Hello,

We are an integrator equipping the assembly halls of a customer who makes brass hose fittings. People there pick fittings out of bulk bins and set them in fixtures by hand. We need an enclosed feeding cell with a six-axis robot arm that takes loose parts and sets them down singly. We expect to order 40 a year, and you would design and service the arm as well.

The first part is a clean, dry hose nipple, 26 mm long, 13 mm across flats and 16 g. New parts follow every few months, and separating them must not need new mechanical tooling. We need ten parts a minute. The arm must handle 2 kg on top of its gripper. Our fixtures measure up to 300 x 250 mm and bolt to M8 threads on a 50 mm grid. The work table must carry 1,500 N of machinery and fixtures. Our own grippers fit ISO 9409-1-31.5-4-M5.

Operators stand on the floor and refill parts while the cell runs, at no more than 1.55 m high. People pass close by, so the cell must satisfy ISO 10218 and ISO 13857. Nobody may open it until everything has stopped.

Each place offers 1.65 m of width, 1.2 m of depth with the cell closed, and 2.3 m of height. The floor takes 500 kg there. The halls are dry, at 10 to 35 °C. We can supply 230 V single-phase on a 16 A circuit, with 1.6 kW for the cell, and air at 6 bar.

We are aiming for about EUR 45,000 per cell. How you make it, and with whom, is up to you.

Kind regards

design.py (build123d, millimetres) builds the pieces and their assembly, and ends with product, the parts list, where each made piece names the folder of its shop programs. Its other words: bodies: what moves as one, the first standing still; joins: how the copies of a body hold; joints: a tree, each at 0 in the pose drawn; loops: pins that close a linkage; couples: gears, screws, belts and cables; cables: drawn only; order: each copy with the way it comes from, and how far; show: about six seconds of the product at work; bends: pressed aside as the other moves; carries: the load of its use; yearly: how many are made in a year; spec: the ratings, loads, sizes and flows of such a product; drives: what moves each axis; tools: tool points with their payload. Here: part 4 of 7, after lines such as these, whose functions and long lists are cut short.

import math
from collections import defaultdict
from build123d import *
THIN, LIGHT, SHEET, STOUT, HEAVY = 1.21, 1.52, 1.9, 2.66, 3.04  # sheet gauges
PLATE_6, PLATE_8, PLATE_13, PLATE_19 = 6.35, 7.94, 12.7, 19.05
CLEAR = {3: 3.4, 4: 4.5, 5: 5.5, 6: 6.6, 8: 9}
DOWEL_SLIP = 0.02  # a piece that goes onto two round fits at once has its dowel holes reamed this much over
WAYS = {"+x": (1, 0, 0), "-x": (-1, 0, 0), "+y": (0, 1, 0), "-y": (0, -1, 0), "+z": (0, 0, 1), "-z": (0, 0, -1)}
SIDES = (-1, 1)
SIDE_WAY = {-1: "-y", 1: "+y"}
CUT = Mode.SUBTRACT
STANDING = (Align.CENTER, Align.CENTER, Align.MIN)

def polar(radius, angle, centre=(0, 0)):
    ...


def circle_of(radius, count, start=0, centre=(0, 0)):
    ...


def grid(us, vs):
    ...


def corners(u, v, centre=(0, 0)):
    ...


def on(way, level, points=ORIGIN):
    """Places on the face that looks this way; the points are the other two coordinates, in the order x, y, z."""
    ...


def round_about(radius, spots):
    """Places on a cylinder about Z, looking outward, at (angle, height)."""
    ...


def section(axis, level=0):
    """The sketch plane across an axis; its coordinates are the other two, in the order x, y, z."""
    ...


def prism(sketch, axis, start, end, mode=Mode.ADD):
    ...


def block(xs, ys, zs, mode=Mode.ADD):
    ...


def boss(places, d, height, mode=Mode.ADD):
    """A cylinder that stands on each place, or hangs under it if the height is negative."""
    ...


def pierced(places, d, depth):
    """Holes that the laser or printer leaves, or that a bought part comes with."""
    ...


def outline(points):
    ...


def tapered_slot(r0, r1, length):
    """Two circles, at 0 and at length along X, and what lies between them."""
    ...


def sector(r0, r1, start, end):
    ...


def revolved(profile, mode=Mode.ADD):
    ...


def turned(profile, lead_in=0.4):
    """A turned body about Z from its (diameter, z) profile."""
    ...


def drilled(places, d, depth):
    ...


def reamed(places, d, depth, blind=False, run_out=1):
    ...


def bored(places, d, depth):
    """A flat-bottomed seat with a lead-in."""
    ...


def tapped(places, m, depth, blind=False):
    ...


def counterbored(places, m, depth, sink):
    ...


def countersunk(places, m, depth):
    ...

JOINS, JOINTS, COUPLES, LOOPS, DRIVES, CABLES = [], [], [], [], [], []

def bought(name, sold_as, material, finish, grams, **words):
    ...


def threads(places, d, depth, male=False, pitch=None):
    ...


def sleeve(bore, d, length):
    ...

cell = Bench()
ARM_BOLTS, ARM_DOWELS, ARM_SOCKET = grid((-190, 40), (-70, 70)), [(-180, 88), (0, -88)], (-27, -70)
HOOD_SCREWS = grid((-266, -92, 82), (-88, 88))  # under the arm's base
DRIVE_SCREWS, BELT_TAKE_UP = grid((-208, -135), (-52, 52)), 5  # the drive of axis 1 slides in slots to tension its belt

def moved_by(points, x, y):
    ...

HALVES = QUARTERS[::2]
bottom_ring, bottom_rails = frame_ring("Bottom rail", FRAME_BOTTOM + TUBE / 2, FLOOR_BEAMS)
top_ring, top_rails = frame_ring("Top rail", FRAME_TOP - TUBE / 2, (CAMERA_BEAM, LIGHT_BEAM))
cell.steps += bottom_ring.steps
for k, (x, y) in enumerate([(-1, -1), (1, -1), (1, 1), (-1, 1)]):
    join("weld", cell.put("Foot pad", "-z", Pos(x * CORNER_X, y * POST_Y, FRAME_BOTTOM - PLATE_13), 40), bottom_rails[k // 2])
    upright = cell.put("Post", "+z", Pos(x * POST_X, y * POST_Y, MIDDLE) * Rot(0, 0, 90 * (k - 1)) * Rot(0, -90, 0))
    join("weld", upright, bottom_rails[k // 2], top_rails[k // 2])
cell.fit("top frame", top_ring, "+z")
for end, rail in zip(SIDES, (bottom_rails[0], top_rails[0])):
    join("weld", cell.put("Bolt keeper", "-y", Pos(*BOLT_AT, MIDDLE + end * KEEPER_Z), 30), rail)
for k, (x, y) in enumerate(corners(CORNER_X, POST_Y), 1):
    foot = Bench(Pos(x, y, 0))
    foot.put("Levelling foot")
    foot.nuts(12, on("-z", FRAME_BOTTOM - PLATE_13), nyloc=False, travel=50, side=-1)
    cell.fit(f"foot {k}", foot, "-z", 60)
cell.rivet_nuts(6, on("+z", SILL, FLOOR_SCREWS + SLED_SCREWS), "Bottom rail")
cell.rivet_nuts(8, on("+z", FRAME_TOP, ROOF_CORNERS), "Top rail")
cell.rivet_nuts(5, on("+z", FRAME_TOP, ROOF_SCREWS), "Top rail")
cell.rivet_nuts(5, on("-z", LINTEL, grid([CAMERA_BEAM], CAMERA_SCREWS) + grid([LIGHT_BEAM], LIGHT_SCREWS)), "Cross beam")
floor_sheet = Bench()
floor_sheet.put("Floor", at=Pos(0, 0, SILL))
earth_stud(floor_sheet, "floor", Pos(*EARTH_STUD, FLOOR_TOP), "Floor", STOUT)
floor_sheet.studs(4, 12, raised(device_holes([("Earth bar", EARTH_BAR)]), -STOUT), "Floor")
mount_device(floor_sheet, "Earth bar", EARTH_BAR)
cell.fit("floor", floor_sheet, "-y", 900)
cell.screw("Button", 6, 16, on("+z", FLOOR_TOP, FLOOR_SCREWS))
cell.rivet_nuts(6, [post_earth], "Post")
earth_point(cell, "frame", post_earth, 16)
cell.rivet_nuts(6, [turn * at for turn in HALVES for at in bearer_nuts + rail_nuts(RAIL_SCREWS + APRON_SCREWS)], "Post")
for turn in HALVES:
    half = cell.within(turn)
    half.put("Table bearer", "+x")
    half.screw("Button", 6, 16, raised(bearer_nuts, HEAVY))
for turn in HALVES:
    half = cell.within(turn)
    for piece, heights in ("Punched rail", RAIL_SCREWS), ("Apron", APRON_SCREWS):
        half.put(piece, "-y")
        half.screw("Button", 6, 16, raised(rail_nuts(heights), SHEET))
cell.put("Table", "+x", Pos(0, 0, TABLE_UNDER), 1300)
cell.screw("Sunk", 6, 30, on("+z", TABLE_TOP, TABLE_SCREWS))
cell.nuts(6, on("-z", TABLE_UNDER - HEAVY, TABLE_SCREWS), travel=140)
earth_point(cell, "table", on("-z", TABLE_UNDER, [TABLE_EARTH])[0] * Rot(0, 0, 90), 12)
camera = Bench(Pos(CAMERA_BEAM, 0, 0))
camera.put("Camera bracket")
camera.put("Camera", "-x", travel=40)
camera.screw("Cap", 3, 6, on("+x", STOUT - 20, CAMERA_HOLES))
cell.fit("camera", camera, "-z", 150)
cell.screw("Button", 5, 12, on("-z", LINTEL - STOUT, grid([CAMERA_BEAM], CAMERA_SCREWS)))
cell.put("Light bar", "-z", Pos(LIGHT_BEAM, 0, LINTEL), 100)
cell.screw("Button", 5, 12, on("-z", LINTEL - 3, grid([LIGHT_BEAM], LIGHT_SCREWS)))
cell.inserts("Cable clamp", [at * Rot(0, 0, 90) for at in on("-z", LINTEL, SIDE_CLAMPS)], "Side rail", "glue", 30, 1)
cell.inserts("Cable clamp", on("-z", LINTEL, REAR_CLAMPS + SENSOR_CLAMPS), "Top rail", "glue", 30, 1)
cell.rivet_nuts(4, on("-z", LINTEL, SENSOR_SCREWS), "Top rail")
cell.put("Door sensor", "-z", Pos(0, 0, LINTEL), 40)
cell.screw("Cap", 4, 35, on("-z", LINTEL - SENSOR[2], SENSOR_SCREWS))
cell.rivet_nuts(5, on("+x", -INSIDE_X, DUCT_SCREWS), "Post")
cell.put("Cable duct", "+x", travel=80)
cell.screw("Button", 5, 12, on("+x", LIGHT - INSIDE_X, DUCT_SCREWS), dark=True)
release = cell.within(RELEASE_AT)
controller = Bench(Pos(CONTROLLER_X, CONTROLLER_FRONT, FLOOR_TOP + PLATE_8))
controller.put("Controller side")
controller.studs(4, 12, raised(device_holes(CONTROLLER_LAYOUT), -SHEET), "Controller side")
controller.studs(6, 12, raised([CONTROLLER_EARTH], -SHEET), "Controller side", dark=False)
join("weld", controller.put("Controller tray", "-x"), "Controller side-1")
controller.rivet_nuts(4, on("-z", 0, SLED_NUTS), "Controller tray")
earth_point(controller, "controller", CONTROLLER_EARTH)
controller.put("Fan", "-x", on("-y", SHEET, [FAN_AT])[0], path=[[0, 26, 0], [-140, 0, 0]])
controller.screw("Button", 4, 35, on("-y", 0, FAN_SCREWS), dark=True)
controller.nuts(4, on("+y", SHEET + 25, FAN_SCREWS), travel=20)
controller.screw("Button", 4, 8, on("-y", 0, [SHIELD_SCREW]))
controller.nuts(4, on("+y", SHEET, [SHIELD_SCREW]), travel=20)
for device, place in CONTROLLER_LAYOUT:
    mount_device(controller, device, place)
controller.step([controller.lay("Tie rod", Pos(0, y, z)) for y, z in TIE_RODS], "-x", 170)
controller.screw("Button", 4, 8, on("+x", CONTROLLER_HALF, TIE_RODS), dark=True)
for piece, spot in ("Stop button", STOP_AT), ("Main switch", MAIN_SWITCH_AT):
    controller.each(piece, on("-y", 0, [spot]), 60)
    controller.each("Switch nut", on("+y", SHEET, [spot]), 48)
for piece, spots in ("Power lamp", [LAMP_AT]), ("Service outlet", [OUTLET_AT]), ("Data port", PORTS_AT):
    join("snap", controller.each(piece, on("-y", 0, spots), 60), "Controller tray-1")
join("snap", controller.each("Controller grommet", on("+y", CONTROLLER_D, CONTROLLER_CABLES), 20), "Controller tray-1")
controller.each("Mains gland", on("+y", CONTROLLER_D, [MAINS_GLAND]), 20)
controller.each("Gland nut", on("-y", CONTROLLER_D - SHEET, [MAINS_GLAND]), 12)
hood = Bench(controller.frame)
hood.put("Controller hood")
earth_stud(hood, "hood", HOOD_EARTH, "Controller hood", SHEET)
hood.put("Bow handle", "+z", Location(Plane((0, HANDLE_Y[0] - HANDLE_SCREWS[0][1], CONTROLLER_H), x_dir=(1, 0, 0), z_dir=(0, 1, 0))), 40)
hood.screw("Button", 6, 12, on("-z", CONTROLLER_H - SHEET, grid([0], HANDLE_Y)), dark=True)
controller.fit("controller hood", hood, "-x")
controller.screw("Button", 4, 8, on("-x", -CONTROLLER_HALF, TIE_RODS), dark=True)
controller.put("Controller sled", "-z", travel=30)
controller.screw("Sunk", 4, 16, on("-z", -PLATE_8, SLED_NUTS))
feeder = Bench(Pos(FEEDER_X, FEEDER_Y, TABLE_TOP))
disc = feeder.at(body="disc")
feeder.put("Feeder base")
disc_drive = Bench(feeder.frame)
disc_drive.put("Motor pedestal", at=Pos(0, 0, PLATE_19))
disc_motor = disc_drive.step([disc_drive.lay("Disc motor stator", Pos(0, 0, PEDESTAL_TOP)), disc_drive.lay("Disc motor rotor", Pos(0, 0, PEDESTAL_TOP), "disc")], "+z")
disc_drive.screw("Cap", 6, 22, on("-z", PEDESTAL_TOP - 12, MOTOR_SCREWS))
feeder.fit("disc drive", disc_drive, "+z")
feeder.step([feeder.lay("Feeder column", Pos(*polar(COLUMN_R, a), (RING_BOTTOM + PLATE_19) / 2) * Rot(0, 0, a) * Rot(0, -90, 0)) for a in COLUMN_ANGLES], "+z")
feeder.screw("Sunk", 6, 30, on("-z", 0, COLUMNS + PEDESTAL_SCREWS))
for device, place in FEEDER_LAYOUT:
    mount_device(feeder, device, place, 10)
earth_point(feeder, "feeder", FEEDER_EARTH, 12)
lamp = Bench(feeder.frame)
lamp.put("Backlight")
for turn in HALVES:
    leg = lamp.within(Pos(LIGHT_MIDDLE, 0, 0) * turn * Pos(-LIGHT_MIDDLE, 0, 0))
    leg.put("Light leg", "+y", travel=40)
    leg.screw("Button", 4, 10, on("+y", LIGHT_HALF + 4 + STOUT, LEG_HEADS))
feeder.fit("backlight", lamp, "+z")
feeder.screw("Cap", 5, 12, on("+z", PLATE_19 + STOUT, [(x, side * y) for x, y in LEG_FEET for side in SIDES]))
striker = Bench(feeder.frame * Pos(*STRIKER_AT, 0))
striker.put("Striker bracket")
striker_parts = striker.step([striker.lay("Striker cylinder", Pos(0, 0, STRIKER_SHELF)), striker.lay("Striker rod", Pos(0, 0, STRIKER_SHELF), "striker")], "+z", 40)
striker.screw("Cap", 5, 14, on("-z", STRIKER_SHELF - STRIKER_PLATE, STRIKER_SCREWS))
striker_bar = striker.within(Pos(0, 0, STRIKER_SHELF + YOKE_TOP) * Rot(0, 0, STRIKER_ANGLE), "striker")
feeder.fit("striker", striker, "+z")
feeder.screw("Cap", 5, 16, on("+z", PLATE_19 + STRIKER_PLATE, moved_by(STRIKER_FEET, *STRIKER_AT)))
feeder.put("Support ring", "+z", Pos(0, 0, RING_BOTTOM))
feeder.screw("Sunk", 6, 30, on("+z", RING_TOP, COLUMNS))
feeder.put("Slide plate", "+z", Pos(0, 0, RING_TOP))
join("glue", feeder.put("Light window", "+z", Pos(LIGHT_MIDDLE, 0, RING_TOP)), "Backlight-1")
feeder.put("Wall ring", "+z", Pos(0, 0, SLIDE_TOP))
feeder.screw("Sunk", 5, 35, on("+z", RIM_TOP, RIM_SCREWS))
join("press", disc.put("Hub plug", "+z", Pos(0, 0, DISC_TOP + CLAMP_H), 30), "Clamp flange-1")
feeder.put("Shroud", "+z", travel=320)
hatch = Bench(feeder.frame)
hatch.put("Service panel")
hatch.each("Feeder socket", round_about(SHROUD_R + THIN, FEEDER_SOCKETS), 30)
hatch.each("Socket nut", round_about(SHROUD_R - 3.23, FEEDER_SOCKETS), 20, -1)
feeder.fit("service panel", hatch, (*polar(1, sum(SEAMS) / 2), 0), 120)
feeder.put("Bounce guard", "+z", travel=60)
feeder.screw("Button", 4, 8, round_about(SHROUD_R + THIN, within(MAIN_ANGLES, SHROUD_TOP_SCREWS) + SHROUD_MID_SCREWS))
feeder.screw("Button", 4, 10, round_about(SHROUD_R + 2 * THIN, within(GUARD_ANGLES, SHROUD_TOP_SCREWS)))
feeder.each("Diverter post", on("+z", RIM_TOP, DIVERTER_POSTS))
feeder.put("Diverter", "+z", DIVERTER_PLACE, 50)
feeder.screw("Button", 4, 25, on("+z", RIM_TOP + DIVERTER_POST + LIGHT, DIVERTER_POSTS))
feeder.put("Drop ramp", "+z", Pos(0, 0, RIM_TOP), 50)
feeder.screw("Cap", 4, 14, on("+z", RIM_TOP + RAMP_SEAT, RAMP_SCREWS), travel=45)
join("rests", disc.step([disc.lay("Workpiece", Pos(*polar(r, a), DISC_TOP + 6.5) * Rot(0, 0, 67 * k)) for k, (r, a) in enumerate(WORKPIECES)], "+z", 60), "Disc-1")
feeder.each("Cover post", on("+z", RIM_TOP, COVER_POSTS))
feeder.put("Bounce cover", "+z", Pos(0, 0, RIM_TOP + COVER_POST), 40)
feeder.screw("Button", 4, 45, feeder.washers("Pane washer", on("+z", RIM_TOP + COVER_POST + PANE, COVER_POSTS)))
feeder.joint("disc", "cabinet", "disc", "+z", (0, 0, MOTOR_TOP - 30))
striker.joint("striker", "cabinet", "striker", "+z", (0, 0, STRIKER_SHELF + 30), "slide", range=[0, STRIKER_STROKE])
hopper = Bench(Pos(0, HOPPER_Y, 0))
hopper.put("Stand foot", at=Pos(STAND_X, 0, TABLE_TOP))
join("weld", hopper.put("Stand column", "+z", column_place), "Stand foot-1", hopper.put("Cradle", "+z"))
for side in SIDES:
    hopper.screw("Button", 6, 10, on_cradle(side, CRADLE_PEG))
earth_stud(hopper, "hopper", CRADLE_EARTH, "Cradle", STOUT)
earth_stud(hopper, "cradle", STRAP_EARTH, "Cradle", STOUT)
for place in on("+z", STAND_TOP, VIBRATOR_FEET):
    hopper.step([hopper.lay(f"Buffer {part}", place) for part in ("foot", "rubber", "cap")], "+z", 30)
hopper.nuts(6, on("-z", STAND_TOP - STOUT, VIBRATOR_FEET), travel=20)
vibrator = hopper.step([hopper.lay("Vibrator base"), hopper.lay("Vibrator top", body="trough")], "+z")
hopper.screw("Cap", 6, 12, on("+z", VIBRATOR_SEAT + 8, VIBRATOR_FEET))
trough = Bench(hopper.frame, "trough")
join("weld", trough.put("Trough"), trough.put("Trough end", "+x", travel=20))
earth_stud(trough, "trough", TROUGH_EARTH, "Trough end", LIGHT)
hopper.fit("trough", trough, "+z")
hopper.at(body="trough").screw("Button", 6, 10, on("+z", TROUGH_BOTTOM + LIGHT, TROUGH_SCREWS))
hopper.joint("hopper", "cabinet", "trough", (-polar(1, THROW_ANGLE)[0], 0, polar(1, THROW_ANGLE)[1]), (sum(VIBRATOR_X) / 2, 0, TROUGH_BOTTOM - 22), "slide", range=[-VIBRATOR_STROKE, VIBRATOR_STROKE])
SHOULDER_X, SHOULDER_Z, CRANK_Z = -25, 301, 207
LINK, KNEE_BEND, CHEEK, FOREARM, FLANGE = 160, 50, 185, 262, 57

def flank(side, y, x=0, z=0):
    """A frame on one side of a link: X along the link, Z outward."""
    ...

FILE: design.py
def sharp_corners(builder):
    sketch = builder.sketch_local
    ends = [(edge.position_at(t), edge.tangent_at(t)) for edge in sketch.edges() for t in (0, 1)]
    meets = lambda v: [way for p, way in ends if (p - Vector(v)).length < 1e-4]
    return [v for v in sketch.vertices() if meets(v)[0].cross(meets(v)[1]).length > 0.02]


# ---------------------------------------------------------------- arm: bought drive parts
BELT_FORMS = {"HTD 5M": (5, 0.572, 1.1), "HTD 3M": (3, 0.381, 0.8), "GT2": (2, 0.254, 0.4)}  # pitch; land inside and back outside the pitch line


class BeltDrive:
    """A toothed belt round a wheel at the origin and a pinion on +X. A groove of each lies on its own X axis."""

    # Belts and pulleys are all bought; their teeth are drawn without the standard's root and tip radii

    def __init__(self, form, wheel, pinion, teeth, width, pull, wheel_angle=0):
        self.form, self.wheel, self.pinion, self.teeth, self.width = form, wheel, pinion, teeth, width
        self.pitch, self.land, self.back = BELT_FORMS[form]
        self.r1, self.r2 = r1, r2 = [n * self.pitch / math.tau for n in (wheel, pinion)]
        self.centres = teeth * self.pitch / 2
        for _ in range(60):
            self.slant = a = math.asin((r1 - r2) / self.centres)
            self.centres += (teeth * self.pitch - 2 * self.centres * math.cos(a) - r1 * (math.pi + 2 * a) - r2 * (math.pi - 2 * a)) / 2
        self.run = self.centres * math.cos(a)
        self.first = (math.pi / 2 - a - math.radians(wheel_angle)) * r1 % self.pitch
        self.pinion_angle = math.degrees(math.pi / 2 - a - (self.first - self.run) / r2) % (360 / pinion)
        self.sold_as = f"timing belt {form}, {width} wide, endless, {teeth * self.pitch} long, working pull {pull} N"

    def point(self, s, h):
        """The point s along the belt, clockwise from the top of the wheel, and h outside the pitch line."""
        s, top, wrap = s % (self.teeth * self.pitch), math.pi / 2 - self.slant, self.r2 * (math.pi - 2 * self.slant)
        around = lambda x, r, angle, on_by=0: (x + (r + h) * math.cos(angle) + on_by * math.sin(angle), (r + h) * math.sin(angle) - on_by * math.cos(angle))
        if s < self.run:
            return around(0, self.r1, top, s)
        if s < self.run + wrap:
            return around(self.centres, self.r2, top - (s - self.run) / self.r2)
        if s < 2 * self.run + wrap:
            return around(self.centres, self.r2, -top, s - self.run - wrap)
        return around(0, self.r1, -top - (s - 2 * self.run - wrap) / self.r1)

    def belt(self):
        tooth = [(-0.25, 0), (-0.14, 0.36), (0.14, 0.36), (0.25, 0)]
        inside = [self.point(self.first + (k + u) * self.pitch, -self.land - depth * self.pitch) for k in range(self.teeth) for u, depth in tooth]
        with BuildPart() as belt:
            prism(Face(tapered_slot(self.r1 + self.back, self.r2 + self.back, self.centres).outer_wire(), [Wire.make_polygon(inside)]), "z", 0.5, 0.5 + self.width)
        return belt.part

    def outside(self, teeth):
        return teeth * self.pitch / math.pi - 2 * self.land

    def grooves(self, teeth):
        return circle_of(self.outside(teeth) / 2 - 0.11 * self.pitch, teeth)

    def pulley(self, teeth, bore, hub=None, flanged=True, set_screws=(), key=None):
        """Teeth from z = 0 up; the hub (diameter, length) lies below. A keyway lies on +X."""
        face, rim = self.width + 1, self.outside(teeth) + 4.4
        with BuildPart() as pulley:
            with BuildSketch():
                Circle(self.outside(teeth) / 2)
                with Locations(*self.grooves(teeth)):
                    Circle(0.32 * self.pitch, mode=CUT)
            extrude(amount=face)
            if flanged:
                boss(on("-z", 0) + on("+z", face), rim, 1)
            if hub:
                boss(on("-z", 0), hub[0], hub[1])
            boss(on("+z", -20), bore, 60, CUT)
            for place in round_about(0, set_screws):
                boss([place], 3, rim, CUT)
            if key:
                block((0, bore / 2 + 0.45 * key), (-key / 2, key / 2), (-20, 40), CUT)
        return pulley.part


# The HTD belts are the high-torque kind, with aramid cord and faced teeth. At rated torque they pull 490, 140 and 190 N.
BASE_STAGE = BeltDrive("HTD 5M", 72, 16, 95, 25, 720)
MOTOR_STAGE = BeltDrive("HTD 3M", 96, 24, 120, 15, 260, BASE_STAGE.pinion_angle)
ROLL_STAGE = BeltDrive("HTD 5M", 40, 14, 48, 15, 410)
WRIST_STAGE = BeltDrive("GT2", 30, 30, 172, 6, 27)
FLANGE_STAGE = BeltDrive("GT2", 30, 30, 63, 6, 27)
BASE_RIM, ROLL_RIM, RIM_PRESS = 96, 44, 0.09  # the two large toothed rims are shrunk onto turned hubs; at the least interference each carries over 100 N m

# frame, length, bolt square, thread, pilot, shaft, shaft's length, brake; the faces are NEMA 34, 24 and 17
MOTORS = {
    "Base": (86, 65, 69.6, 5, 73, 14, 32, 20), "Shoulder": (60, 86, 0, 0, 0, 8, 58, 25), "Elbow": (60, 57, 0, 0, 0, 8, 58, 25),
    "Roll": (42, 40, 0, 0, 0, 5, 14, 14), "Wrist": (42, 48, 31, 3, 22, 5, 22, 14), "Flange": (42, 40, 31, 3, 22, 5, 22, 14),
}
# Each motor has its encoder and its drive in a rear cap, so the arm's cables hold only six cores. The keyed sockets: in, and on to the next motor
MOTOR_SOCKETS = {
    "Base": on("-y", -43, [(26, -52)]), "Shoulder": on("-z", -86, [(-23, 21)]), "Elbow": on("-z", -92, [(9, 4), (-9, 4)]),
    "Roll": on("-x", -21, [(0, -34)]) + on("+y", 21, [(0, -27)]), "Wrist": on("-x", -21, [(0, -42)]) + on("-z", -72, [(8, 0)]), "Flange": on("-x", -19.5, [(0, -59)]),
}
CAP_LENGTH, CAP_D, STATORS = 10, {86: 46, 60: 46, 42: 39}, {}
# Latching plugs, 2 x 3 poles at 3 mm, 8.5 A. The elbow motor's face the link's rear window; the roll motor's inlet is angled
MOTOR_PLUG, MOTOR_PLUGS = (10, 11, 10), {"Elbow encoder": MOTOR_SOCKETS["Elbow"], "Roll stator": MOTOR_SOCKETS["Roll"][:1]}
SHAFT_FLAT, SMALL_FLAT, ROLL_KEY = 1, 0.5, 3
SET_SCREWS = {"Motor pinion": [(0, -3.5), (90, -3.5)], "Roll pinion": [(180, 8)], "Motor pulley": [(0, -3.5)], "Reducer pulley": [(0, -3.5)]}  # angle, height


def motor_screws(kind):
    return corners(MOTORS[kind][2] / 2, MOTORS[kind][2] / 2)


def motor_sockets(kind, part):
    for at in MOTOR_SOCKETS[kind]:
        if at in MOTOR_PLUGS.get(f"{kind} {part}", ()):
            with Locations(at):
                Box(*MOTOR_PLUG, align=STANDING)
        else:
            pierced([at], 6, 2)


def make_stator(kind):
    frame, length, square, m, pilot, shaft, _, _ = MOTORS[kind]
    with BuildPart() as stator:
        block((-frame / 2, frame / 2), (-frame / 2, frame / 2), (-length, 0))
        chamfer(stator.edges().filter_by(Axis.Z), 5 if frame > 42 else 4)
        if square:
            boss(on("+z", 0), pilot, 2)
            pierced(on("+z", 0, motor_screws(kind)), m, 1.6 * m)
        boss(on("+z", 8 - length), 0.55 * frame, length - 16, CUT)
        boss(on("+z", -length), shaft + 0.1, length + 3, CUT)
        motor_sockets(kind, "stator")
    return stator.part


def make_rotor(kind):
    frame, length, square, _, _, shaft, out, brake = MOTORS[kind]
    core, tail = 0.55 * frame - 0.5, -length - brake - 4
    with BuildPart() as rotor:
        revolved([(0, tail), (shaft, tail), (shaft, 8.1 - length), (core, 8.1 - length), (core, -8.1), (shaft, -8.1), (shaft, out), (0, out)])
        if brake:
            boss(on("-z", -length - 2), CAP_D[frame] - 10, 3)
        if square:
            block((shaft / 2 - (SHAFT_FLAT if kind == "Base" else SMALL_FLAT), shaft), (-shaft, shaft), (7, out), CUT)
    return rotor.part


def make_encoder(kind):
    frame, length, _, _, _, shaft, _, brake = MOTORS[kind]
    with BuildPart() as encoder:
        boss(on("-z", -length - brake), CAP_D[frame], CAP_LENGTH)
        boss(on("-z", -length - brake), shaft + 1, 5, CUT)
        motor_sockets(kind, "encoder")
    return encoder.part


def make_brake(kind):
    frame, length, _, _, _, shaft, _, brake = MOTORS[kind]
    d, top = CAP_D[frame], -length
    with BuildPart() as coil:
        revolved([(shaft + 1, top), (d, top), (d, top - brake), (shaft + 1, top - brake), (shaft + 1, top - 5.1), (d - 9, top - 5.1), (d - 9, top - 1.9), (shaft + 1, top - 1.9)])
    return coil.part


GEARBOX_HALF, GEARBOX_BLOCK, GEARBOX_LENGTH, GEARBOX_HUB, CRANK_SHAFT, KEY = 32, 56, 78, 38, 20, 6
GEARBOX_SCREWS, KEYWAY_TO = grid((-27, -47), (-24, 24)), CRANK_SHAFT / 2 + 2.8  # DIN 6885
GEARBOX_PILOT, PILOT_LENGTH = 44, 3  # on each side, about its hub
GEARHEAD, GEARHEAD_SCREWS, GEARHEAD_SHAFT = 66, corners(15.5, 15.5), 21.5
GEARHEAD_INPUT = on("-y", 21, [(0, 21 - GEARHEAD)])[0]
gearbox_threads = [at for side in SIDES for at in on(SIDE_WAY[side], side * GEARBOX_HALF, GEARBOX_SCREWS)]


def make_gearbox_case():
    with BuildPart() as case:
        boss(on("+y", -GEARBOX_HALF), 2 * GEARBOX_HALF, 2 * GEARBOX_HALF)
        block((-GEARBOX_BLOCK, 0), (-GEARBOX_HALF, GEARBOX_HALF), (-GEARBOX_HALF, GEARBOX_HALF))
        boss(on("-x", -GEARBOX_BLOCK), 60, GEARBOX_LENGTH - GEARBOX_BLOCK)
        boss([flank(side, GEARBOX_HALF) for side in SIDES], GEARBOX_PILOT - 0.03, PILOT_LENGTH)
        ends = case.edges().group_by(Axis.Y)
        chamfer(ends[0] + ends[-1], 0.6)
        boss(on("+y", -GEARBOX_HALF - PILOT_LENGTH), GEARBOX_HUB + 0.1, 2 * (GEARBOX_HALF + PILOT_LENGTH), CUT)
        boss(on("-x", 0), 8.2, GEARBOX_LENGTH, CUT)
        pierced(gearbox_threads, 5, 10)
    return case.part


def make_gearbox_hub():
    with BuildPart() as hub:
        boss(on("+y", -GEARBOX_HALF), GEARBOX_HUB, 2 * GEARBOX_HALF)
        boss(on("+y", -GEARBOX_HALF), CRANK_SHAFT, 2 * GEARBOX_HALF, CUT)
        block((0, KEYWAY_TO), (-40, 40), (-KEY / 2, KEY / 2), CUT)
    return hub.part


def make_roll_gearhead():
    with BuildPart() as head:
        block((-21, 21), (-21, 21), (-GEARHEAD, 0))
        chamfer(head.edges().filter_by(Axis.Z).group_by(Axis.Y)[0], 4)
        boss(on("+z", 0), 22, 1.5)
        boss(on("+z", -10), 8.1, 12, CUT)
        boss(on("+z", -22), 31, 14, CUT)
        boss(on("+z", -53), 12.1, 32, CUT)
        boss([GEARHEAD_INPUT], 5.2, 18, CUT)
        pierced(on("+z", 0, GEARHEAD_SCREWS), 3, 6)
    return head.part


def make_roll_gearhead_shaft():
    with BuildPart() as shaft:
        revolved([(0, -52), (12, -52), (12, -21.9), (30, -21.9), (30, -8.1), (8, -8.1), (8, GEARHEAD_SHAFT), (0, GEARHEAD_SHAFT)])
        block((0, 4 + 0.4 * ROLL_KEY), (-ROLL_KEY / 2, ROLL_KEY / 2), (6, GEARHEAD_SHAFT - 1))
    return shaft.part


REDUCER_BODY, REDUCER_FLANGE, REDUCER_OUT, REDUCER_IN = 47, (62, 14, 20), 36, 12  # the flange: diameter, and its two faces behind the output
REDUCER_SCREWS, OUTPUT_SCREWS, REDUCER_LENGTH = circle_of(27.5, 4, 45), circle_of(14, 4), 24


def make_reducer_housing():
    d, front, back = REDUCER_FLANGE
    with BuildPart() as housing:
        revolved([(REDUCER_OUT + 0.1, -2), (REDUCER_BODY, -2), (REDUCER_BODY, -front), (d, -front), (d, -back), (REDUCER_BODY, -back), (REDUCER_BODY, -REDUCER_LENGTH),
                  (REDUCER_IN + 0.1, -REDUCER_LENGTH), (REDUCER_IN + 0.1, -front - 0.1), (REDUCER_OUT + 0.1, -front - 0.1)])
        pierced(on("+z", -front, REDUCER_SCREWS), CLEAR[3], back - front)
    return housing.part


def make_reducer_output():
    with BuildPart() as output:
        revolved([(14, 0), (REDUCER_OUT, 0), (REDUCER_OUT, -REDUCER_FLANGE[1]), (14, -REDUCER_FLANGE[1])])
        pierced(on("+z", 0, OUTPUT_SCREWS), 3, 7)
    return output.part


def make_reducer_input(length):
    with BuildPart() as shaft:
        revolved([(8, -3), (REDUCER_IN, -3), (REDUCER_IN, -length), (8, -length)])
        block((REDUCER_IN / 2 - SMALL_FLAT, REDUCER_IN), (-6, 6), (-length, 14 - length), CUT)
    return shaft.part


# bore, outside, width, flange, grams of the inner and the outer ring
BEARINGS = {"Pivot": (35, 47, 7, 0, 11, 18), "Trunnion": (30, 42, 7, 0, 10, 16), "Countershaft": (12, 24, 6, 26.5, 4, 8), "Turret": (100, 116, 8, 0, 65, 95)}


def make_inner_ring(kind):
    bore, d, width = BEARINGS[kind][:3]
    with BuildPart() as ring:
        turned([(bore, 0), (bore + 0.3 * (d - bore), 0), (bore + 0.3 * (d - bore), width), (bore, width)], 0.3)
    return ring.part


def make_outer_ring(kind):
    """With the rolling elements and both seals, which lie a little below its faces."""
    bore, d, width, flange = BEARINGS[kind][:4]
    lip, land = bore + 0.3 * (d - bore) + 0.08, bore + 0.7 * (d - bore)
    outside = [(d, 0), (d, width - 1.5), (flange, width - 1.5), (flange, width)] if flange else [(d, 0), (d, width)]
    with BuildPart() as ring:
        turned([(lip, 0.4), (land, 0.4), (land, 0), *outside, (land, width), (land, width - 0.4), (lip, width - 0.4)], 0.3)
    return ring.part


def make_key(width, length):  # DIN 6885 A
    with BuildPart() as key:
        with BuildSketch():
            SlotOverall(length, width)
        extrude(amount=width)
    return key.part


def make_square_key(width, length):  # DIN 6885 B
    with BuildPart() as key:
        Box(length, width, width, align=STANDING)
    return key.part


KEY_PRESS, SEAT_PRESS, CUP_PRESS = 0.03, 0.01, 0.03  # DIN 6885 keys in P9 seats; outer rings in M7 bores; drawn cups in R7 bores
JOURNAL = {kind: sizes[0] + 0.01 for kind, sizes in BEARINGS.items()}  # k5, for the inner rings that are pressed on


def keyseat(places, width, length):
    with BuildSketch(mode=Mode.PRIVATE) as seat:
        SlotOverall(length, width)
    for at in places:
        extrude(Plane(at) * seat.sketch, amount=width, mode=CUT)


for kind, (bore, d, width, flange, *grams) in BEARINGS.items():
    style = {"Turret": "crossed roller", "Countershaft": "flanged ball", "Pivot": "full-complement thin section ball"}.get(kind, "thin section ball")
    sold_as = f"{style} bearing {bore} x {d} x {width}, sealed" + ", static rating 6 kN" * (kind == "Pivot")
    bought(f"{kind} inner ring", sold_as, "bearing steel", "bright steel", grams[0])
    bought(f"{kind} outer ring", sold_as, "bearing steel", "bright steel", grams[1])
for kind, size, extras, grams in (
    ("Base", "34, 86 x 65, 3.4 N m, 48 V 4 A", ", spring brake 1 N m 24 V", (1350, 400, 190)),
    ("Shoulder", "24, 60 x 86, 3 N m, 48 V 6 A", ", spring brake 1.5 N m 24 V, right-angle planetary gearbox 50 to 1", (1000, 330, 230)),
    ("Elbow", "24, 60 x 57, 1.6 N m, 48 V 4 A", ", spring brake 1.5 N m 24 V, right-angle planetary gearbox 40 to 1", (600, 200, 230)),
    ("Roll", "17, 42 x 40, 0.42 N m, 48 V 1.7 A", ", spring brake 0.3 N m 24 V, right-angle planetary gearbox 12 to 1", (220, 60, 90)),
    ("Wrist", "17, 42 x 48, 0.55 N m, 48 V 2 A", ", spring brake 0.3 N m 24 V", (270, 75, 90)),
    ("Flange", "17, 42 x 40, 0.42 N m, 48 V 1.7 A", ", spring brake 0.3 N m 24 V", (220, 60, 90)),
):
    m, sold_as = MOTORS[kind][3], f"closed-loop stepper motor NEMA {size}, with built-in CAN drive, multi-turn absolute encoder{extras}"
    bought(f"{kind} stator", sold_as, "laminated steel", "black paint", grams[0], **({"threads": threads(on("+z", 0, motor_screws(kind)), m, 1.6 * m)} if m else {}))
    bought(f"{kind} rotor", sold_as, "steel", "ground steel", grams[1])
    bought(f"{kind} encoder", sold_as, "aluminium", "dark grey paint", 30)
    if MOTORS[kind][7]:
        bought(f"{kind} brake", sold_as, "steel", "zinc steel", grams[2])
    if kind in ("Shoulder", "Elbow"):
        bought(f"{kind} gearbox", sold_as, "aluminium", "aluminium", 1050, threads=threads(gearbox_threads, 5, 10))
        bought(f"{kind} gearbox hub", sold_as, "alloy steel", "bright steel", 390)
    if kind == "Roll":
        bought("Roll gearhead", sold_as, "aluminium", "aluminium", 330, threads=threads(on("+z", 0, GEARHEAD_SCREWS), 3, 6))
        bought("Roll gearhead shaft", sold_as, "alloy steel", "bright steel", 100)
WRIST_INPUT, FLANGE_INPUT = 39, 73
for kind, sold_as in ("Wrist", "strain wave reducer, flat hollow unit 14, 50 to 1, 5.4 N m, peak 18"), ("Flange", "strain wave reducer, flat hollow unit 14, 30 to 1, 4 N m, peak 9"):
    bought(f"{kind} reducer housing", sold_as, "alloy steel", "grey steel", 230)
    bought(f"{kind} reducer output", sold_as, "bearing steel", "bright steel", 90, threads=threads(on("+z", 0, OUTPUT_SCREWS), 3, 7))
    bought(f"{kind} reducer input", sold_as, "alloy steel", "bright steel", 17 if kind == "Wrist" else 33)
for name, stage, grams in ("Base belt", BASE_STAGE, 42), ("Motor belt", MOTOR_STAGE, 12), ("Roll belt", ROLL_STAGE, 13), ("Wrist belt", WRIST_STAGE, 3), ("Flange belt", FLANGE_STAGE, 1):
    bought(name, stage.sold_as, "rubber", "black rubber", grams, flexible=True)
for name, stage, teeth, bore, grams, hub in (
    ("Base pinion", BASE_STAGE, 16, 12, 65, None), ("Countershaft wheel", MOTOR_STAGE, 96, 12, 270, None), ("Motor pinion", MOTOR_STAGE, 24, 14, 15, 12),
    ("Roll pinion", ROLL_STAGE, 14, 8, 13, 8.4), ("Motor pulley", WRIST_STAGE, 30, 5, 8, 7), ("Reducer pulley", WRIST_STAGE, 30, 12, 6, 10),
    ("Base pulley rim", BASE_STAGE, 72, BASE_RIM, 165, None), ("Roll pulley rim", ROLL_STAGE, 40, ROLL_RIM, 56, None),
):
    tapping = {"threads": threads(round_about(hub, SET_SCREWS[name]), 3, hub - bore / 2)} if hub else {}
    bought(name, f"timing pulley {stage.form}, {teeth} teeth, {stage.width} mm belt, bore {bore} H7", "steel" if name == "Base pinion" else "aluminium", "aluminium", grams, **tapping)
for form, width, length in ("A", 4, 14), ("A", 4, 22), ("B", 6, 20), ("A", 6, 40):
    bought(f"Key {width}x{length}", f"parallel key DIN 6885 {form} {width} x {width} x {length}", "steel C45", "bright steel", round(width * width * length * 0.0074, 1))


def make_base_belt():
    return BASE_STAGE.belt()


def make_motor_belt():
    return MOTOR_STAGE.belt()


def make_roll_belt():
    return ROLL_STAGE.belt()


def make_wrist_belt():
    return WRIST_STAGE.belt()


def make_flange_belt():
    return FLANGE_STAGE.belt()


def make_base_pinion():
    return BASE_STAGE.pulley(16, 12, (15, 4), key=4)


def make_base_pulley_rim():
    return BASE_STAGE.pulley(72, BASE_RIM, flanged=False)


def make_roll_pulley_rim():
    return ROLL_STAGE.pulley(40, ROLL_RIM, flanged=False)


def make_countershaft_wheel():
    return MOTOR_STAGE.pulley(96, 12, (15, 5), flanged=False, key=4)


def make_motor_pinion():
    return MOTOR_STAGE.pulley(24, 14, (24, 6), set_screws=SET_SCREWS["Motor pinion"])


def make_roll_pinion():
    return ROLL_STAGE.pulley(14, 8, set_screws=SET_SCREWS["Roll pinion"], key=ROLL_KEY)


def make_motor_pulley():
    return WRIST_STAGE.pulley(30, 5, (14, 6), set_screws=SET_SCREWS["Motor pulley"])


def make_reducer_pulley():
    return WRIST_STAGE.pulley(30, 12, (20, 6), flanged=False, set_screws=SET_SCREWS["Reducer pulley"])


def lay_motor(bench, kind, place, rotor, turn=0):
    """The parts of one motor, as sold; the first two are its stator and its rotor, which stands at this angle."""
    parts = ["stator", "rotor", "encoder"] + ["brake"] * bool(MOTORS[kind][7])
    STATORS[kind] = bench.within(place)
    STATORS[kind].joint(rotor, bench.body, rotor, "+z", (0, 0, -MOTORS[kind][1] / 2))
    return [bench.lay(f"{kind} rotor", place * Rot(0, 0, turn), rotor) if part == "rotor" else bench.lay(f"{kind} {part}", place) for part in parts]

def press_bearing(bench, kind, place, way, housing, shaft, turning, travel=40):
    outer, inner = bench.step([bench.lay(f"{kind} outer ring", place), bench.lay(f"{kind} inner ring", place, turning)], way, travel)
    JOINS.extend([ring, seat, "press"] for ring, seat in ((outer, housing), (inner, shaft)) if seat)
    return inner


def fix_pulley(bench, piece, place, body, way, bore, flat=0):
    """The first of its set screws bears on the shaft's flat, if there is one."""
    seat = bench.within(place, body)
    pulley = seat.put(piece, way, travel=40)
    first, *others = SET_SCREWS[piece]
    seat.screw("Set", 3, 4, round_about(bore / 2 - flat + 4, [first]) + round_about(bore / 2 + 4, others))
    return pulley


def belt_couple(follows, drive, pinion, wheel, belt):
    COUPLES.append({"follows": follows, "drive": drive, "between": [pinion, wheel], "belt": belt})


def unit_couple(follows, drive, ratio, *between):
    COUPLES.append({"follows": follows, "drive": drive, "ratio": ratio, "between": between, "unit": True})


# ---------------------------------------------------------------- arm: base and axis 1
BASE_X, BASE_HALF, BASE_TOP_X, BASE_TOP_HALF, BASE_TOP, BASE_WALL = (-282, 98), 100, (-258, 73), 76, 120, 6
TURRET_BEARING, BEARING_Z, RING_D, RING_T = BEARINGS["Turret"], 107, 138, 5
RING_SCREWS, TURRET_PILOT, BEARING_NIP = circle_of(63, 6), 83, 0.2  # ring and pulley stand this far off their seats, so that their screws squeeze the bearing
STOP_HOLES, STOP_SLEEVE, STOP_PIN = circle_of(63, 6, 90), (5.3, 10, 10), [(-90, 127.5)]  # the stop of axis 1 may be moved to any of these holes
HUB_TOP, HUB_BORE_D, HUB_SHOULDER, HUB_SCREWS = 135, 80, 104, [polar(45, a) for a in (-32, 0, 32, 148, 180, 212)]
BASE_BELT_Z, MOTOR_BELT_Z, DECK_Z = 47.5, 88.5, 79
COUNTERSHAFT_X = -BASE_STAGE.centres
BASE_MOTOR_X = COUNTERSHAFT_X - MOTOR_STAGE.centres
PILLARS, DRIVE_PLATE_X, DRIVE_PLATE_T = grid((-228, -110), (-52, 52)), (-240, -101), 4.76
DRIVE_PLATE_TOP = PLATE_8 + DRIVE_PLATE_T
HATCH_AT, HATCH_WINDOW, HATCH_LAP = (-10, 56), (124, 62), 14  # in the far wall, by the base belt and the board's plugs
WALL_LEAN = math.atan((BASE_HALF - BASE_TOP_HALF) / (BASE_TOP - PLATE_8))
HATCH = on("+y", BASE_HALF - (HATCH_AT[1] - PLATE_8) * math.tan(WALL_LEAN), [HATCH_AT])[0] * Rot(math.degrees(WALL_LEAN), 0, 0)
HATCH_SCREWS = corners(48, (HATCH_WINDOW[1] + HATCH_LAP) / 2)
BASE_BOARD_AT, BASE_BOARD, BASE_BOARD_SCREWS = (-72, 8), (52, 74), corners(22, 33)
# Right-angle Mini-Fit Jr. headers at the board's two ends keep plugs and leads level, 20 under belt and pulley; the turret's two are pulled toward the hatch
BASE_PLUGS = {"socket": (8, -1), "base": (-10, -1), "shoulder": (10, 1), "elbow": (-6, 1)}  # x, and the end
HEADER_PEGS = [(x + side * (6.3 if name == "socket" else 4.2), end * 30.4) for name, (x, end) in BASE_PLUGS.items() for side in SIDES]  # of the Mini-Fit headers
SOCKET_SCREWS, LEAD_Z = corners(12, 12), PLATE_8 + 12.6
LOOP_CENTRE = (24, 0)  # the turret's two leads lie in wide loops toward the base's nose
SHAFT_LOW, SHAFT_HIGH, SHAFT_END = DRIVE_PLATE_TOP + 1.5, DECK_Z - 1.5, MOTOR_BELT_Z + 15.8
SHAFT_KEYS = ((BASE_BELT_Z + 13, 22), (MOTOR_BELT_Z + 7, 14))


def base_body(inset=0, low=PLATE_8, high=BASE_TOP):
    """The base's sloping body between two heights, set in from its outside."""
    plans = []
    for z in low, high:
        f = (z - PLATE_8) / (BASE_TOP - PLATE_8)
        x0, x1, half = [a + (b - a) * f for a, b in zip((*BASE_X, BASE_HALF), (*BASE_TOP_X, BASE_TOP_HALF))]
        with BuildSketch(mode=Mode.PRIVATE) as plan:
            RectangleRounded(x1 - x0 - 2 * inset, 2 * (half - inset), 10 - inset / 2)
        plans.append((Pos((x0 + x1) / 2, 0, z) * plan.sketch).face().outer_wire())
    return Solid.make_loft(plans, True)


def base_room(low, spare=0):
    """What the mould's sand takes up inside the base."""
    room = base_body(BASE_WALL, low, BASE_TOP - BASE_WALL)
    room = room.fillet(3, room.edges().group_by(Axis.Z)[-1])
    bosses = [Solid.make_cone(9 + spare, 12 + spare, 108, Plane((x, y, 0))) for x, y in HOOD_SCREWS + ARM_DOWELS]
    return room.cut(*bosses, Solid.make_cone(67, 69.5, 14, Plane((0, 0, BEARING_Z - 5))))


def hatch_window():
    with BuildSketch(mode=Mode.PRIVATE) as window:
        with Locations(HATCH_AT):
            RectangleRounded(*HATCH_WINDOW, 8)
    return Solid.extrude((section("y", BASE_HALF) * window.sketch).face(), (0, BASE_TOP_HALF - BASE_HALF - 2, 0))


def make_arm_base():
    seat = BASE_TOP - RING_T - BEARING_NIP
    with BuildPart() as base:
        add(base_body())
        fillet(base.edges().group_by(Axis.Z)[-1], 2.5)
        add(base_room(PLATE_8 - 2), mode=CUT)
        boss(on("+z", BEARING_Z - 6), TURRET_BEARING[1] - 4, 30, CUT)
        boss(on("+z", seat), RING_D + 0.4, 30, CUT)
        add(hatch_window(), mode=CUT)
        bored(on("+z", seat), TURRET_BEARING[1], seat - BEARING_Z)
        tapped(on("+z", seat, RING_SCREWS), 4, 7, blind=True)
        tapped(on("+z", seat, STOP_HOLES), 5, seat - BEARING_Z + 5)
        tapped([HATCH * at for at in on("+z", 0, HATCH_SCREWS)], 4, BASE_WALL)
        tapped(on("-z", PLATE_8, HOOD_SCREWS), 6, 10, blind=True)
        reamed(on("-z", PLATE_8, ARM_DOWELS), 6, 9.5, blind=True, run_out=0.1)
    return base.part


def make_base_hatch():
    with BuildPart() as hatch:
        with BuildSketch():
            RectangleRounded(HATCH_WINDOW[0] + HATCH_LAP, HATCH_WINDOW[1] + 2 * HATCH_LAP, 6)
        extrude(amount=LIGHT)
        pierced(on("+z", LIGHT, HATCH_SCREWS), CLEAR[4], LIGHT)
    return hatch.part


def make_stop_sleeve():
    return sleeve(*STOP_SLEEVE)


def make_foot_plate():
    with BuildPart() as plate:
        with BuildSketch():
            with Locations((sum(BASE_X) / 2, 0)):
                RectangleRounded(BASE_X[1] - BASE_X[0], 2 * BASE_HALF, 10)
            with Locations((0, 0), (BASE_MOTOR_X, 0)):
                Circle(30, mode=CUT)
            with Locations(ARM_SOCKET, (COUNTERSHAFT_X, 0)):
                Circle(12.5, mode=CUT)
            with Locations(*DRIVE_SCREWS):
                SlotCenterToCenter(BELT_TAKE_UP, CLEAR[6], mode=CUT)
        extrude(amount=PLATE_8)
        drilled(on("+z", PLATE_8, HOOD_SCREWS + ARM_DOWELS[1:]), CLEAR[6], PLATE_8)
        tapped(on("+z", PLATE_8, ARM_BOLTS), 8, PLATE_8)
        reamed(on("+z", PLATE_8, ARM_DOWELS[:1]), 6, PLATE_8)
        tapped(on("+z", PLATE_8, moved_by(BASE_BOARD_SCREWS, *BASE_BOARD_AT) + moved_by(SOCKET_SCREWS, *ARM_SOCKET)), 3, PLATE_8)
    return plate.part


def make_drive_plate():
    with BuildPart() as plate:
        with BuildSketch():
            with Locations((sum(DRIVE_PLATE_X) / 2, 0)):
                RectangleRounded(DRIVE_PLATE_X[1] - DRIVE_PLATE_X[0], 126, 6)
            with Locations((BASE_MOTOR_X, 0)):
                Circle(27, mode=CUT)
        extrude(amount=DRIVE_PLATE_T)
        reamed(on("+z", DRIVE_PLATE_T, [(COUNTERSHAFT_X, 0)]), BEARINGS["Countershaft"][1] - SEAT_PRESS, DRIVE_PLATE_T)
        tapped(on("+z", DRIVE_PLATE_T, DRIVE_SCREWS), 6, DRIVE_PLATE_T)
        countersunk(on("-z", 0, PILLARS), 6, DRIVE_PLATE_T)
    return plate.part


def make_arm_washer():
    return sleeve(8.4, 16, 1.6)


def make_pillar():
    high = DECK_Z - DRIVE_PLATE_TOP
    with BuildPart() as pillar:
        turned([(0, 0), (12.7, 0), (12.7, high), (0, high)])
        tapped(on("-z", 0) + on("+z", high), 6, 13, blind=True)
    return pillar.part


def make_deck():
    with BuildPart() as deck:
        with BuildSketch():
            with Locations((-173, 0)):
                RectangleRounded(148, 126, 6)
            with Locations((BASE_MOTOR_X, 0)):
                SlotCenterToCenter(4, MOTORS["Base"][4] + 0.4, mode=CUT)
            with Locations(*moved_by(motor_screws("Base"), BASE_MOTOR_X, 0)):
                SlotCenterToCenter(3, 6.4, mode=CUT)
        extrude(amount=PLATE_6)
        reamed(on("+z", PLATE_6, [(COUNTERSHAFT_X, 0)]), BEARINGS["Countershaft"][1] - SEAT_PRESS, PLATE_6)
        countersunk(on("+z", PLATE_6, PILLARS), 6, PLATE_6)
    return deck.part


def make_countershaft():
    seat, d = BASE_BELT_Z - 1, JOURNAL["Countershaft"]
    with BuildPart() as shaft:
        turned([(0, SHAFT_LOW - 6), (d, SHAFT_LOW - 6), (d, SHAFT_LOW), (15, SHAFT_LOW), (15, seat), (d, seat), (d, SHAFT_END), (0, SHAFT_END)])
        for z, length in SHAFT_KEYS:
            keyseat([Location(Plane((3.5, 0, z), x_dir=(0, 0, 1), z_dir=(1, 0, 0)))], 4 - KEY_PRESS, length)
        tapped(on("+z", SHAFT_END), 4, 10, blind=True)
    return shaft.part


def make_wheel_washer():
    return sleeve(4.3, 20, 1.5)


def make_clamp_ring():
    with BuildPart() as ring:
        turned([(TURRET_BEARING[1] - 4, 0), (RING_D, 0), (RING_D, RING_T), (HUB_SHOULDER + 1, RING_T), (HUB_SHOULDER + 1, 1), (TURRET_BEARING[1] - 4, 1)], 0.3)
        countersunk(on("+z", RING_T, RING_SCREWS), 4, RING_T)
        drilled(on("+z", RING_T, STOP_HOLES), CLEAR[5], RING_T)
    return ring.part


def make_turret_hub():
    bore, top = TURRET_BEARING[0], BEARING_Z + TURRET_BEARING[2]
    with BuildPart() as hub:
        turned([(HUB_BORE_D, BEARING_Z + 3), (bore, BEARING_Z + 3), (bore, top), (HUB_SHOULDER, top), (HUB_SHOULDER, HUB_TOP), (TURRET_PILOT, HUB_TOP), (TURRET_PILOT, HUB_TOP + 2), (HUB_BORE_D, HUB_TOP + 2)])
        drilled(on("+z", HUB_TOP, HUB_SCREWS), CLEAR[5], HUB_TOP - BEARING_Z - 3)
        tapped(round_about(HUB_SHOULDER / 2, STOP_PIN), 5, (HUB_SHOULDER - HUB_BORE_D) / 2)
    return hub.part


def make_base_pulley():
    bore, seat, face, top = TURRET_BEARING[0], BASE_RIM + RIM_PRESS, BASE_BELT_Z + BASE_STAGE.width + 1, BEARING_Z + 3 - BEARING_NIP
    with BuildPart() as pulley:
        turned([(HUB_BORE_D, BASE_BELT_Z), (seat, BASE_BELT_Z), (seat, face), (HUB_SHOULDER, face), (HUB_SHOULDER, BEARING_Z), (bore, BEARING_Z), (bore, top), (HUB_BORE_D, top)])
        tapped(on("+z", top, HUB_SCREWS), 5, 14, blind=True)
    return pulley.part


def make_arm_socket():
    with BuildPart() as socket_body:
        with BuildSketch():
            RectangleRounded(32, 32, 3)
        extrude(amount=3)
        boss(on("+z", -26), 24, 40)
        block((-12, 8), (-8, 8), (3, 2 * (LEAD_Z - PLATE_8) - 3))
        pierced(on("-z", -26), 19, 12)
        pierced(on("+z", 3, SOCKET_SCREWS), CLEAR[3], 3)
    return socket_body.part


def make_base_board():
    with BuildPart() as board:
        with BuildSketch():
            Rectangle(*BASE_BOARD)
        extrude(amount=1.6)
        pierced(on("+z", 1.6, BASE_BOARD_SCREWS), 3.2, 1.6)
        pierced(on("+z", 1.6, HEADER_PEGS), 3, 1.6)
    return board.part


def make_board_spacer():
    return sleeve(3.2, 6, 6)


# ---------------------------------------------------------------- arm: turret, cranks and couplers
CHEEK_IN, CHEEK_OUT, PIVOT = 40, 49, BEARINGS["Pivot"]
TURRET_FLOOR, TURRET_X, TURRET_RING, TURRET_STEP = HUB_TOP + PLATE_13, (-58, 60), 48, 243
TURRET_SCREWS = grid((-46, 48), [(GEARBOX_HALF + CHEEK_OUT) / 2])
TURRET_DOWELS = grid((-30, 32), [TURRET_SCREWS[0][1]])  # in the far cheek; the gearbox places the near one
SEAT_SHOULDER = 43.7
GEARBOX_IN_TURRET = Pos(0, 0, CRANK_Z) * Rot(0, -90, 0)
COVER_WALL, TURRET_COVER_Y, TURRET_NOSE = 2.5, (52, 73), (39.5, 38)
THROW, PHASE, CRANK_D, CRANK_T, PIN = 24, 45, 65, 7, 10  # the two pins of a shaft stand PHASE to either side of its key
CRANK_PIN, TRUNNION_SCREWS, TRUNNION_DOWEL = polar(THROW, PHASE), circle_of(11.5, 4), polar(12, 180 + PHASE)
LINK_HALF, TRUNNION_PILOT = 39, 2
TRUNNION_FACE = LINK_HALF - TRUNNION_PILOT
COUPLER_Y, COUPLER_T, EYE = 57.2, 10, (21, 14)
SHOULDER_COUPLER = math.hypot(SHOULDER_X, SHOULDER_Z - CRANK_Z)
# Near a dead centre one crank carries the whole torque. Each is drawn onto the shaft 0.02 tight, over two opposed square-ended keys.
# Counted as one and a half, and without the fit's grip, they bear 90 MPa at the shoulder's rated torque and 120 at its peak.
CRANK_SHAFT_END, HUB_KEY, CRANK_KEY = 52.3, 40, 20
CRANK_SEAT, CRANK_BORE, CAP_SEAT, CAP_T = CRANK_SHAFT - 0.01, CRANK_SHAFT - 0.03, 3.5, 3.8
PULLER_HOLES = circle_of(26, 2, PHASE + 90)
# Each pin is one piece with its disc, induction-hardened and ground h5: the peak's 3.8 kN bend its root with 190 MPa. A circlip keeps the coupler on.
PIN_JOURNAL, PIN_COLLAR, PIN_ROOT, CIRCLIP = PIN - 0.005, 13, 0.5, (9.6, 1.1, 1)  # DIN 471: the groove's diameter and width, the ring's thickness
CRANK_FACE, PIN_SHOULDER = 0.5 + CRANK_T, COUPLER_Y - CHEEK_OUT
PIN_GROOVE = PIN_SHOULDER + COUPLER_T + 0.1
PIN_TIP = PIN_GROOVE + CIRCLIP[1] + 1.3


def turret_edge(end, z, out=0):
    """The x of the turret's rear (0) or front (1) edge, which rises from the floor to touch the ring."""
    foot, top = Vector(TURRET_X[end], TURRET_FLOOR), Vector(SHOULDER_X, SHOULDER_Z)
    hand = 2 * end - 1
    lean = math.atan2(top.X - foot.X, top.Y - foot.Y) + hand * math.asin(TURRET_RING / (top - foot).length)
    return foot.X + (z - foot.Y) * math.tan(lean) + hand * out / math.cos(lean)


def turret_cover_screws(side, out):
    places = []
    for end, z in (0, 190), (0, 270), (1, 190), (1, 270):
        normal = Vector(1, 0, turret_edge(end, z) - turret_edge(end, z + 1)).normalized() * (2 * end - 1)
        places.append(Location(Plane(Vector(turret_edge(end, z), side * (CHEEK_IN + CHEEK_OUT) / 2, z) + normal * out, z_dir=normal)))
    return places


def make_turret_floor():
    with BuildPart() as floor:
        with BuildSketch():
            with Locations((sum(TURRET_X) / 2, 0)):
                RectangleRounded(TURRET_X[1] - TURRET_X[0] - 4, 2 * CHEEK_OUT, 3)
        extrude(amount=PLATE_13)
        boss(on("+z", 0), HUB_BORE_D - 1, PLATE_13, CUT)
        bored(on("-z", 0), TURRET_PILOT + 0.04, 2.5)
        drilled(on("+z", PLATE_13, HUB_SCREWS), CLEAR[5], PLATE_13)
        counterbored(on("-z", 0, [(x, side * y) for x, y in TURRET_SCREWS for side in SIDES]), 6, PLATE_13, 6.5)
        reamed(on("-z", 0, TURRET_DOWELS), 5 + DOWEL_SLIP, PLATE_13)
    return floor.part


def pivot_seats(places):
    """A bearing's seat and shoulder under each place on a cheek's outer face."""
    bored(places, PIVOT[1] - SEAT_PRESS, PIVOT[2])
    boss(places, SEAT_SHOULDER, -20, CUT)


def turret_cheek(side):
    tops = [SHOULDER_Z + (2 * end - 1) * TURRET_RING * math.sin(math.atan(turret_edge(end, 0) - turret_edge(end, 1))) for end in (0, 1)]
    rear, front = [(turret_edge(end, tops[end]), tops[end]) for end in (0, 1)]
    feet = [(x, TURRET_FLOOR) for x in TURRET_X]
    plan = Face(Wire([*Wire.make_polygon([rear, *feet, front], close=False).edges(), Edge.make_three_point_arc(front, (SHOULDER_X, SHOULDER_Z + TURRET_RING), rear)]))
    way = SIDE_WAY[side]
    with BuildPart() as cheek:
        prism(plan, "y", side * GEARBOX_HALF, side * CHEEK_OUT)
        block((-90, 70), (0, side * CHEEK_IN), (TURRET_STEP, 360), CUT)
        pivot_seats(on(way, side * CHEEK_OUT, [(0, CRANK_Z), (SHOULDER_X, SHOULDER_Z)]))
        countersunk([GEARBOX_IN_TURRET * at for at in on(way, side * CHEEK_OUT, GEARBOX_SCREWS)], 5, CHEEK_OUT - GEARBOX_HALF)
        tapped(on("-z", TURRET_FLOOR, [(x, side * y) for x, y in TURRET_SCREWS]), 6, 14, blind=True)
        tapped(turret_cover_screws(side, 0), 3, 6.5, blind=True)
        bored(on(SIDE_WAY[-side], side * GEARBOX_HALF, [(0, CRANK_Z)]), GEARBOX_PILOT, PILOT_LENGTH + 0.5)
        if side > 0:
            reamed(on("-z", TURRET_FLOOR, TURRET_DOWELS), 5, 10.5, blind=True, run_out=0.1)
    return cheek.part


def make_near_turret_cheek():
    return turret_cheek(-1)


def make_far_turret_cheek():
    return turret_cheek(1)


def turret_cover(side):
    knee, face = TURRET_COVER_Y

    def plan(out, low=HUB_TOP, high=SHOULDER_Z):
        return outline([(turret_edge(end, z, out), z) for end, z in ((0, low), (1, low), (1, high), (0, high))])

    def crown(inset):
        nose = TURRET_NOSE[1] - inset
        return outline([(inset - 49, HUB_TOP + 11 + inset), (55 - inset, HUB_TOP + 11 + inset), (SHOULDER_X + nose + 1, SHOULDER_Z - inset), (SHOULDER_X - nose - 1, SHOULDER_Z - inset)])

    def body(inset, start, mode):
        rim = plan(COVER_WALL + 0.1 - inset, HUB_TOP + inset, SHOULDER_Z - inset)
        prism(rim, "y", side * start, side * knee, mode)
        loft([section("y", side * knee) * rim, section("y", side * (face - inset)) * crown(inset)], ruled=True, mode=mode)
        with Locations(flank(side, start, SHOULDER_X, SHOULDER_Z)):
            Cone(TURRET_NOSE[0] - inset, TURRET_NOSE[1] - inset, face - inset - start, align=STANDING, mode=mode)

    with BuildPart() as cover:
        body(0, CHEEK_OUT + 0.2, Mode.ADD)
        body(COVER_WALL, CHEEK_OUT, CUT)
        with BuildSketch(mode=Mode.PRIVATE) as skirt:
            add(plan(COVER_WALL + 0.1))
            add(plan(0.1, HUB_TOP - 1, SHOULDER_Z + 1), mode=CUT)
        prism(skirt.sketch, "y", side * 0.2, side * (CHEEK_OUT + 0.2))
        block((-90, 90), (0, side * (CHEEK_IN + 0.5)), (TURRET_STEP, 320), CUT)
        block((-90, -40), (0, side * (CHEEK_IN + 0.5)), (HUB_TOP + 18, 320), CUT)
        pierced(turret_cover_screws(side, COVER_WALL + 0.1), CLEAR[3], COVER_WALL + 0.1)
    return cover.part


def make_near_turret_cover():
    return turret_cover(-1)


def make_far_turret_cover():
    return turret_cover(1)


def crank_profile(journal, bore=()):
    """From the bearing's outer face, at z = 0: the journal, a shoulder for the inner ring, and the disc, as high as its pin."""
    inside = bore or [(0, PIN_TIP), (0, -journal)]
    return [(JOURNAL["Pivot"], -journal), (JOURNAL["Pivot"], 0), (37.6, 0), (37.6, 0.5), (CRANK_D, 0.5), (CRANK_D, PIN_TIP), *inside]


def pin_profile():
    """About the pin's axis, from its tip down to the disc's face and out beyond the far rim."""
    return [(PIN_JOURNAL - 0.7, PIN_TIP), (PIN_JOURNAL, PIN_TIP - 0.35), (PIN_JOURNAL, PIN_SHOULDER), (PIN_COLLAR, PIN_SHOULDER), (PIN_COLLAR + 1.4, CRANK_FACE), (CRANK_D + 2 * THROW + 1, CRANK_FACE)]


def crank_pin():
    """Takes the disc down to its face all round the pin."""
    profile = pin_profile()
    with BuildSketch(mode=Mode.PRIVATE) as waste:
        Polygon(*[(d / 2, z) for d, z in profile], (profile[-1][0] / 2, PIN_TIP), align=None)
        fillet(vertices().sort_by_distance((PIN_JOURNAL / 2, PIN_SHOULDER))[0], PIN_ROOT)
        with Locations((CIRCLIP[0] / 2, PIN_GROOVE)):
            Rectangle(1, CIRCLIP[1], align=Align.MIN)
    revolve(Pos(CRANK_PIN) * (Plane.XZ * waste.sketch), Axis((*CRANK_PIN, 0), WAYS["+z"]), mode=CUT)


def make_crank_disc():
    journal = CHEEK_OUT - GEARBOX_HALF
    with BuildPart() as disc:
        turned(crank_profile(journal, [(28, PIN_TIP), (28, CAP_SEAT), (CRANK_BORE, CAP_SEAT), (CRANK_BORE, -journal)]))
        crank_pin()
        block((-KEYWAY_TO, KEYWAY_TO), (-KEY / 2, KEY / 2), (-journal, CAP_SEAT), CUT)
        tapped(on("+z", CRANK_FACE, PULLER_HOLES), 5, CRANK_T)
    return disc.part


def make_trunnion_disc():
    journal = CHEEK_OUT - TRUNNION_FACE
    with BuildPart() as disc:
        turned(crank_profile(journal))
        crank_pin()
        counterbored(on("+z", CRANK_FACE, TRUNNION_SCREWS), 6, CRANK_FACE + journal, 6.5)
        reamed(on("-z", -journal, [TRUNNION_DOWEL]), 4, 6, blind=True)
    return disc.part


def key_place(z):
    """On the floor of a keyseat in the crank shaft."""
    return Location(Plane((CRANK_SHAFT / 2 - 3.5, 0, z), x_dir=(0, 0, 1), z_dir=(1, 0, 0)))


def make_crank_shaft():
    with BuildPart() as shaft:
        turned([(0, -CRANK_SHAFT_END), (CRANK_SEAT, -CRANK_SHAFT_END), (CRANK_SEAT, CRANK_SHAFT_END), (0, CRANK_SHAFT_END)], 0.5)
        keyseat([key_place(0)], KEY - KEY_PRESS, HUB_KEY)
        keyseat([turn * key_place(end * (CRANK_SHAFT_END - CRANK_KEY / 2)) for turn in HALVES for end in SIDES], KEY - KEY_PRESS, CRANK_KEY + KEY)
        tapped(on("+z", CRANK_SHAFT_END) + on("-z", -CRANK_SHAFT_END), 5, 11, blind=True)
    return shaft.part


def make_shaft_cap():
    with BuildPart() as cap:
        turned([(0, 0), (27.6, 0), (27.6, CAP_T), (0, CAP_T)])
        countersunk(on("+z", CAP_T), 5, CAP_T)
    return cap.part


def make_pin_circlip():
    with BuildPart() as clip:
        with BuildSketch():
            Circle(CIRCLIP[0] / 2 + 1.6)
            add(sector(CIRCLIP[0] / 2, CIRCLIP[0] / 2 + 3.2, -130, -50))
            Circle(CIRCLIP[0] / 2, mode=CUT)
            with Locations((0, -8)):
                Rectangle(2.4, 10, mode=CUT)
        extrude(amount=CIRCLIP[2])
    return clip.part


def make_needle_bearing():
    with BuildPart() as bearing:
        turned([(PIN + 0.03, 0), (EYE[1], 0), (EYE[1], COUPLER_T), (PIN + 0.03, COUPLER_T)], PIN_ROOT)  # F7 under the needles
    return bearing.part


def coupler(length):
    with BuildPart() as rod:
        with BuildSketch() as plan:
            with Locations((0, 0), (length, 0)):
                Circle(EYE[0] / 2)
            with Locations((length / 2, 0)):
                Rectangle(length, 13)
            fillet(sharp_corners(plan), 10)
        extrude(amount=COUPLER_T)
        reamed(on("+z", COUPLER_T, [(0, 0), (length, 0)]), EYE[1] - CUP_PRESS, COUPLER_T)
    return rod.part


def make_shoulder_coupler():
    return coupler(SHOULDER_COUPLER)


def make_elbow_coupler():
    return coupler(CHEEK)


def trunnion_seat(side, depth, blind):
    face = flank(side, TRUNNION_FACE)
    bored([flank(side, LINK_HALF)], PIVOT[0] + 0.05, TRUNNION_PILOT)
    tapped([face * at for at in on("+z", 0, TRUNNION_SCREWS)], 6, depth, blind)
    reamed([face * at for at in on("+z", 0, [TRUNNION_DOWEL])], 4, 5, blind=True)


# ---------------------------------------------------------------- arm: link, cheeks and their covers
LINK_R, LINK_WALL, WAIST, LINK_BOSS = (47, 45), 3.5, (100, 43), 25
LINK_TIES, LINK_WINDOW = grid([0], (-39.5, 39.5)), 40  # the elbow motor's plugs are reached through the window
KNEE_SCREWS = [polar(35.5, side * a) for a in (55, 115, 155) for side in SIDES]
LINK_DOWELS, KNEE_DOWELS = [(34, 39.5), polar(39.5, 35, (LINK, 0))], [polar(35.5, side * 135) for side in SIDES]
LINK_SLOT = (4.03, 1, 6)  # width, travel and depth, in the near shell, for the dowel by the shoulder
CHEEK_GROOVE, CHEEK_CLIPS, CLIP_HEIGHT = 6.5, grid((62, 124), [16]), 3.2
CHEEK_R, CHEEK_FLOOR, CHEEK_RIM, COVER_FACE = (47, 41), CHEEK_OUT - CHEEK_IN, 31, 4
SKIRT = COVER_WALL + 0.1


def link_plan(inset):
    with BuildSketch(mode=Mode.PRIVATE) as plan:
        add(tapered_slot(LINK_R[0] - inset, LINK_R[1] - inset, LINK))
        with Locations(*[(WAIST[0], side * (WAIST[1] + 300)) for side in SIDES]):
            Circle(300 + inset, mode=CUT)
        if inset:
            with Locations(*LINK_TIES, *LINK_DOWELS):
                Circle(6, mode=CUT)
        fillet(sharp_corners(plan), 5 if inset else 40)
    return plan.sketch
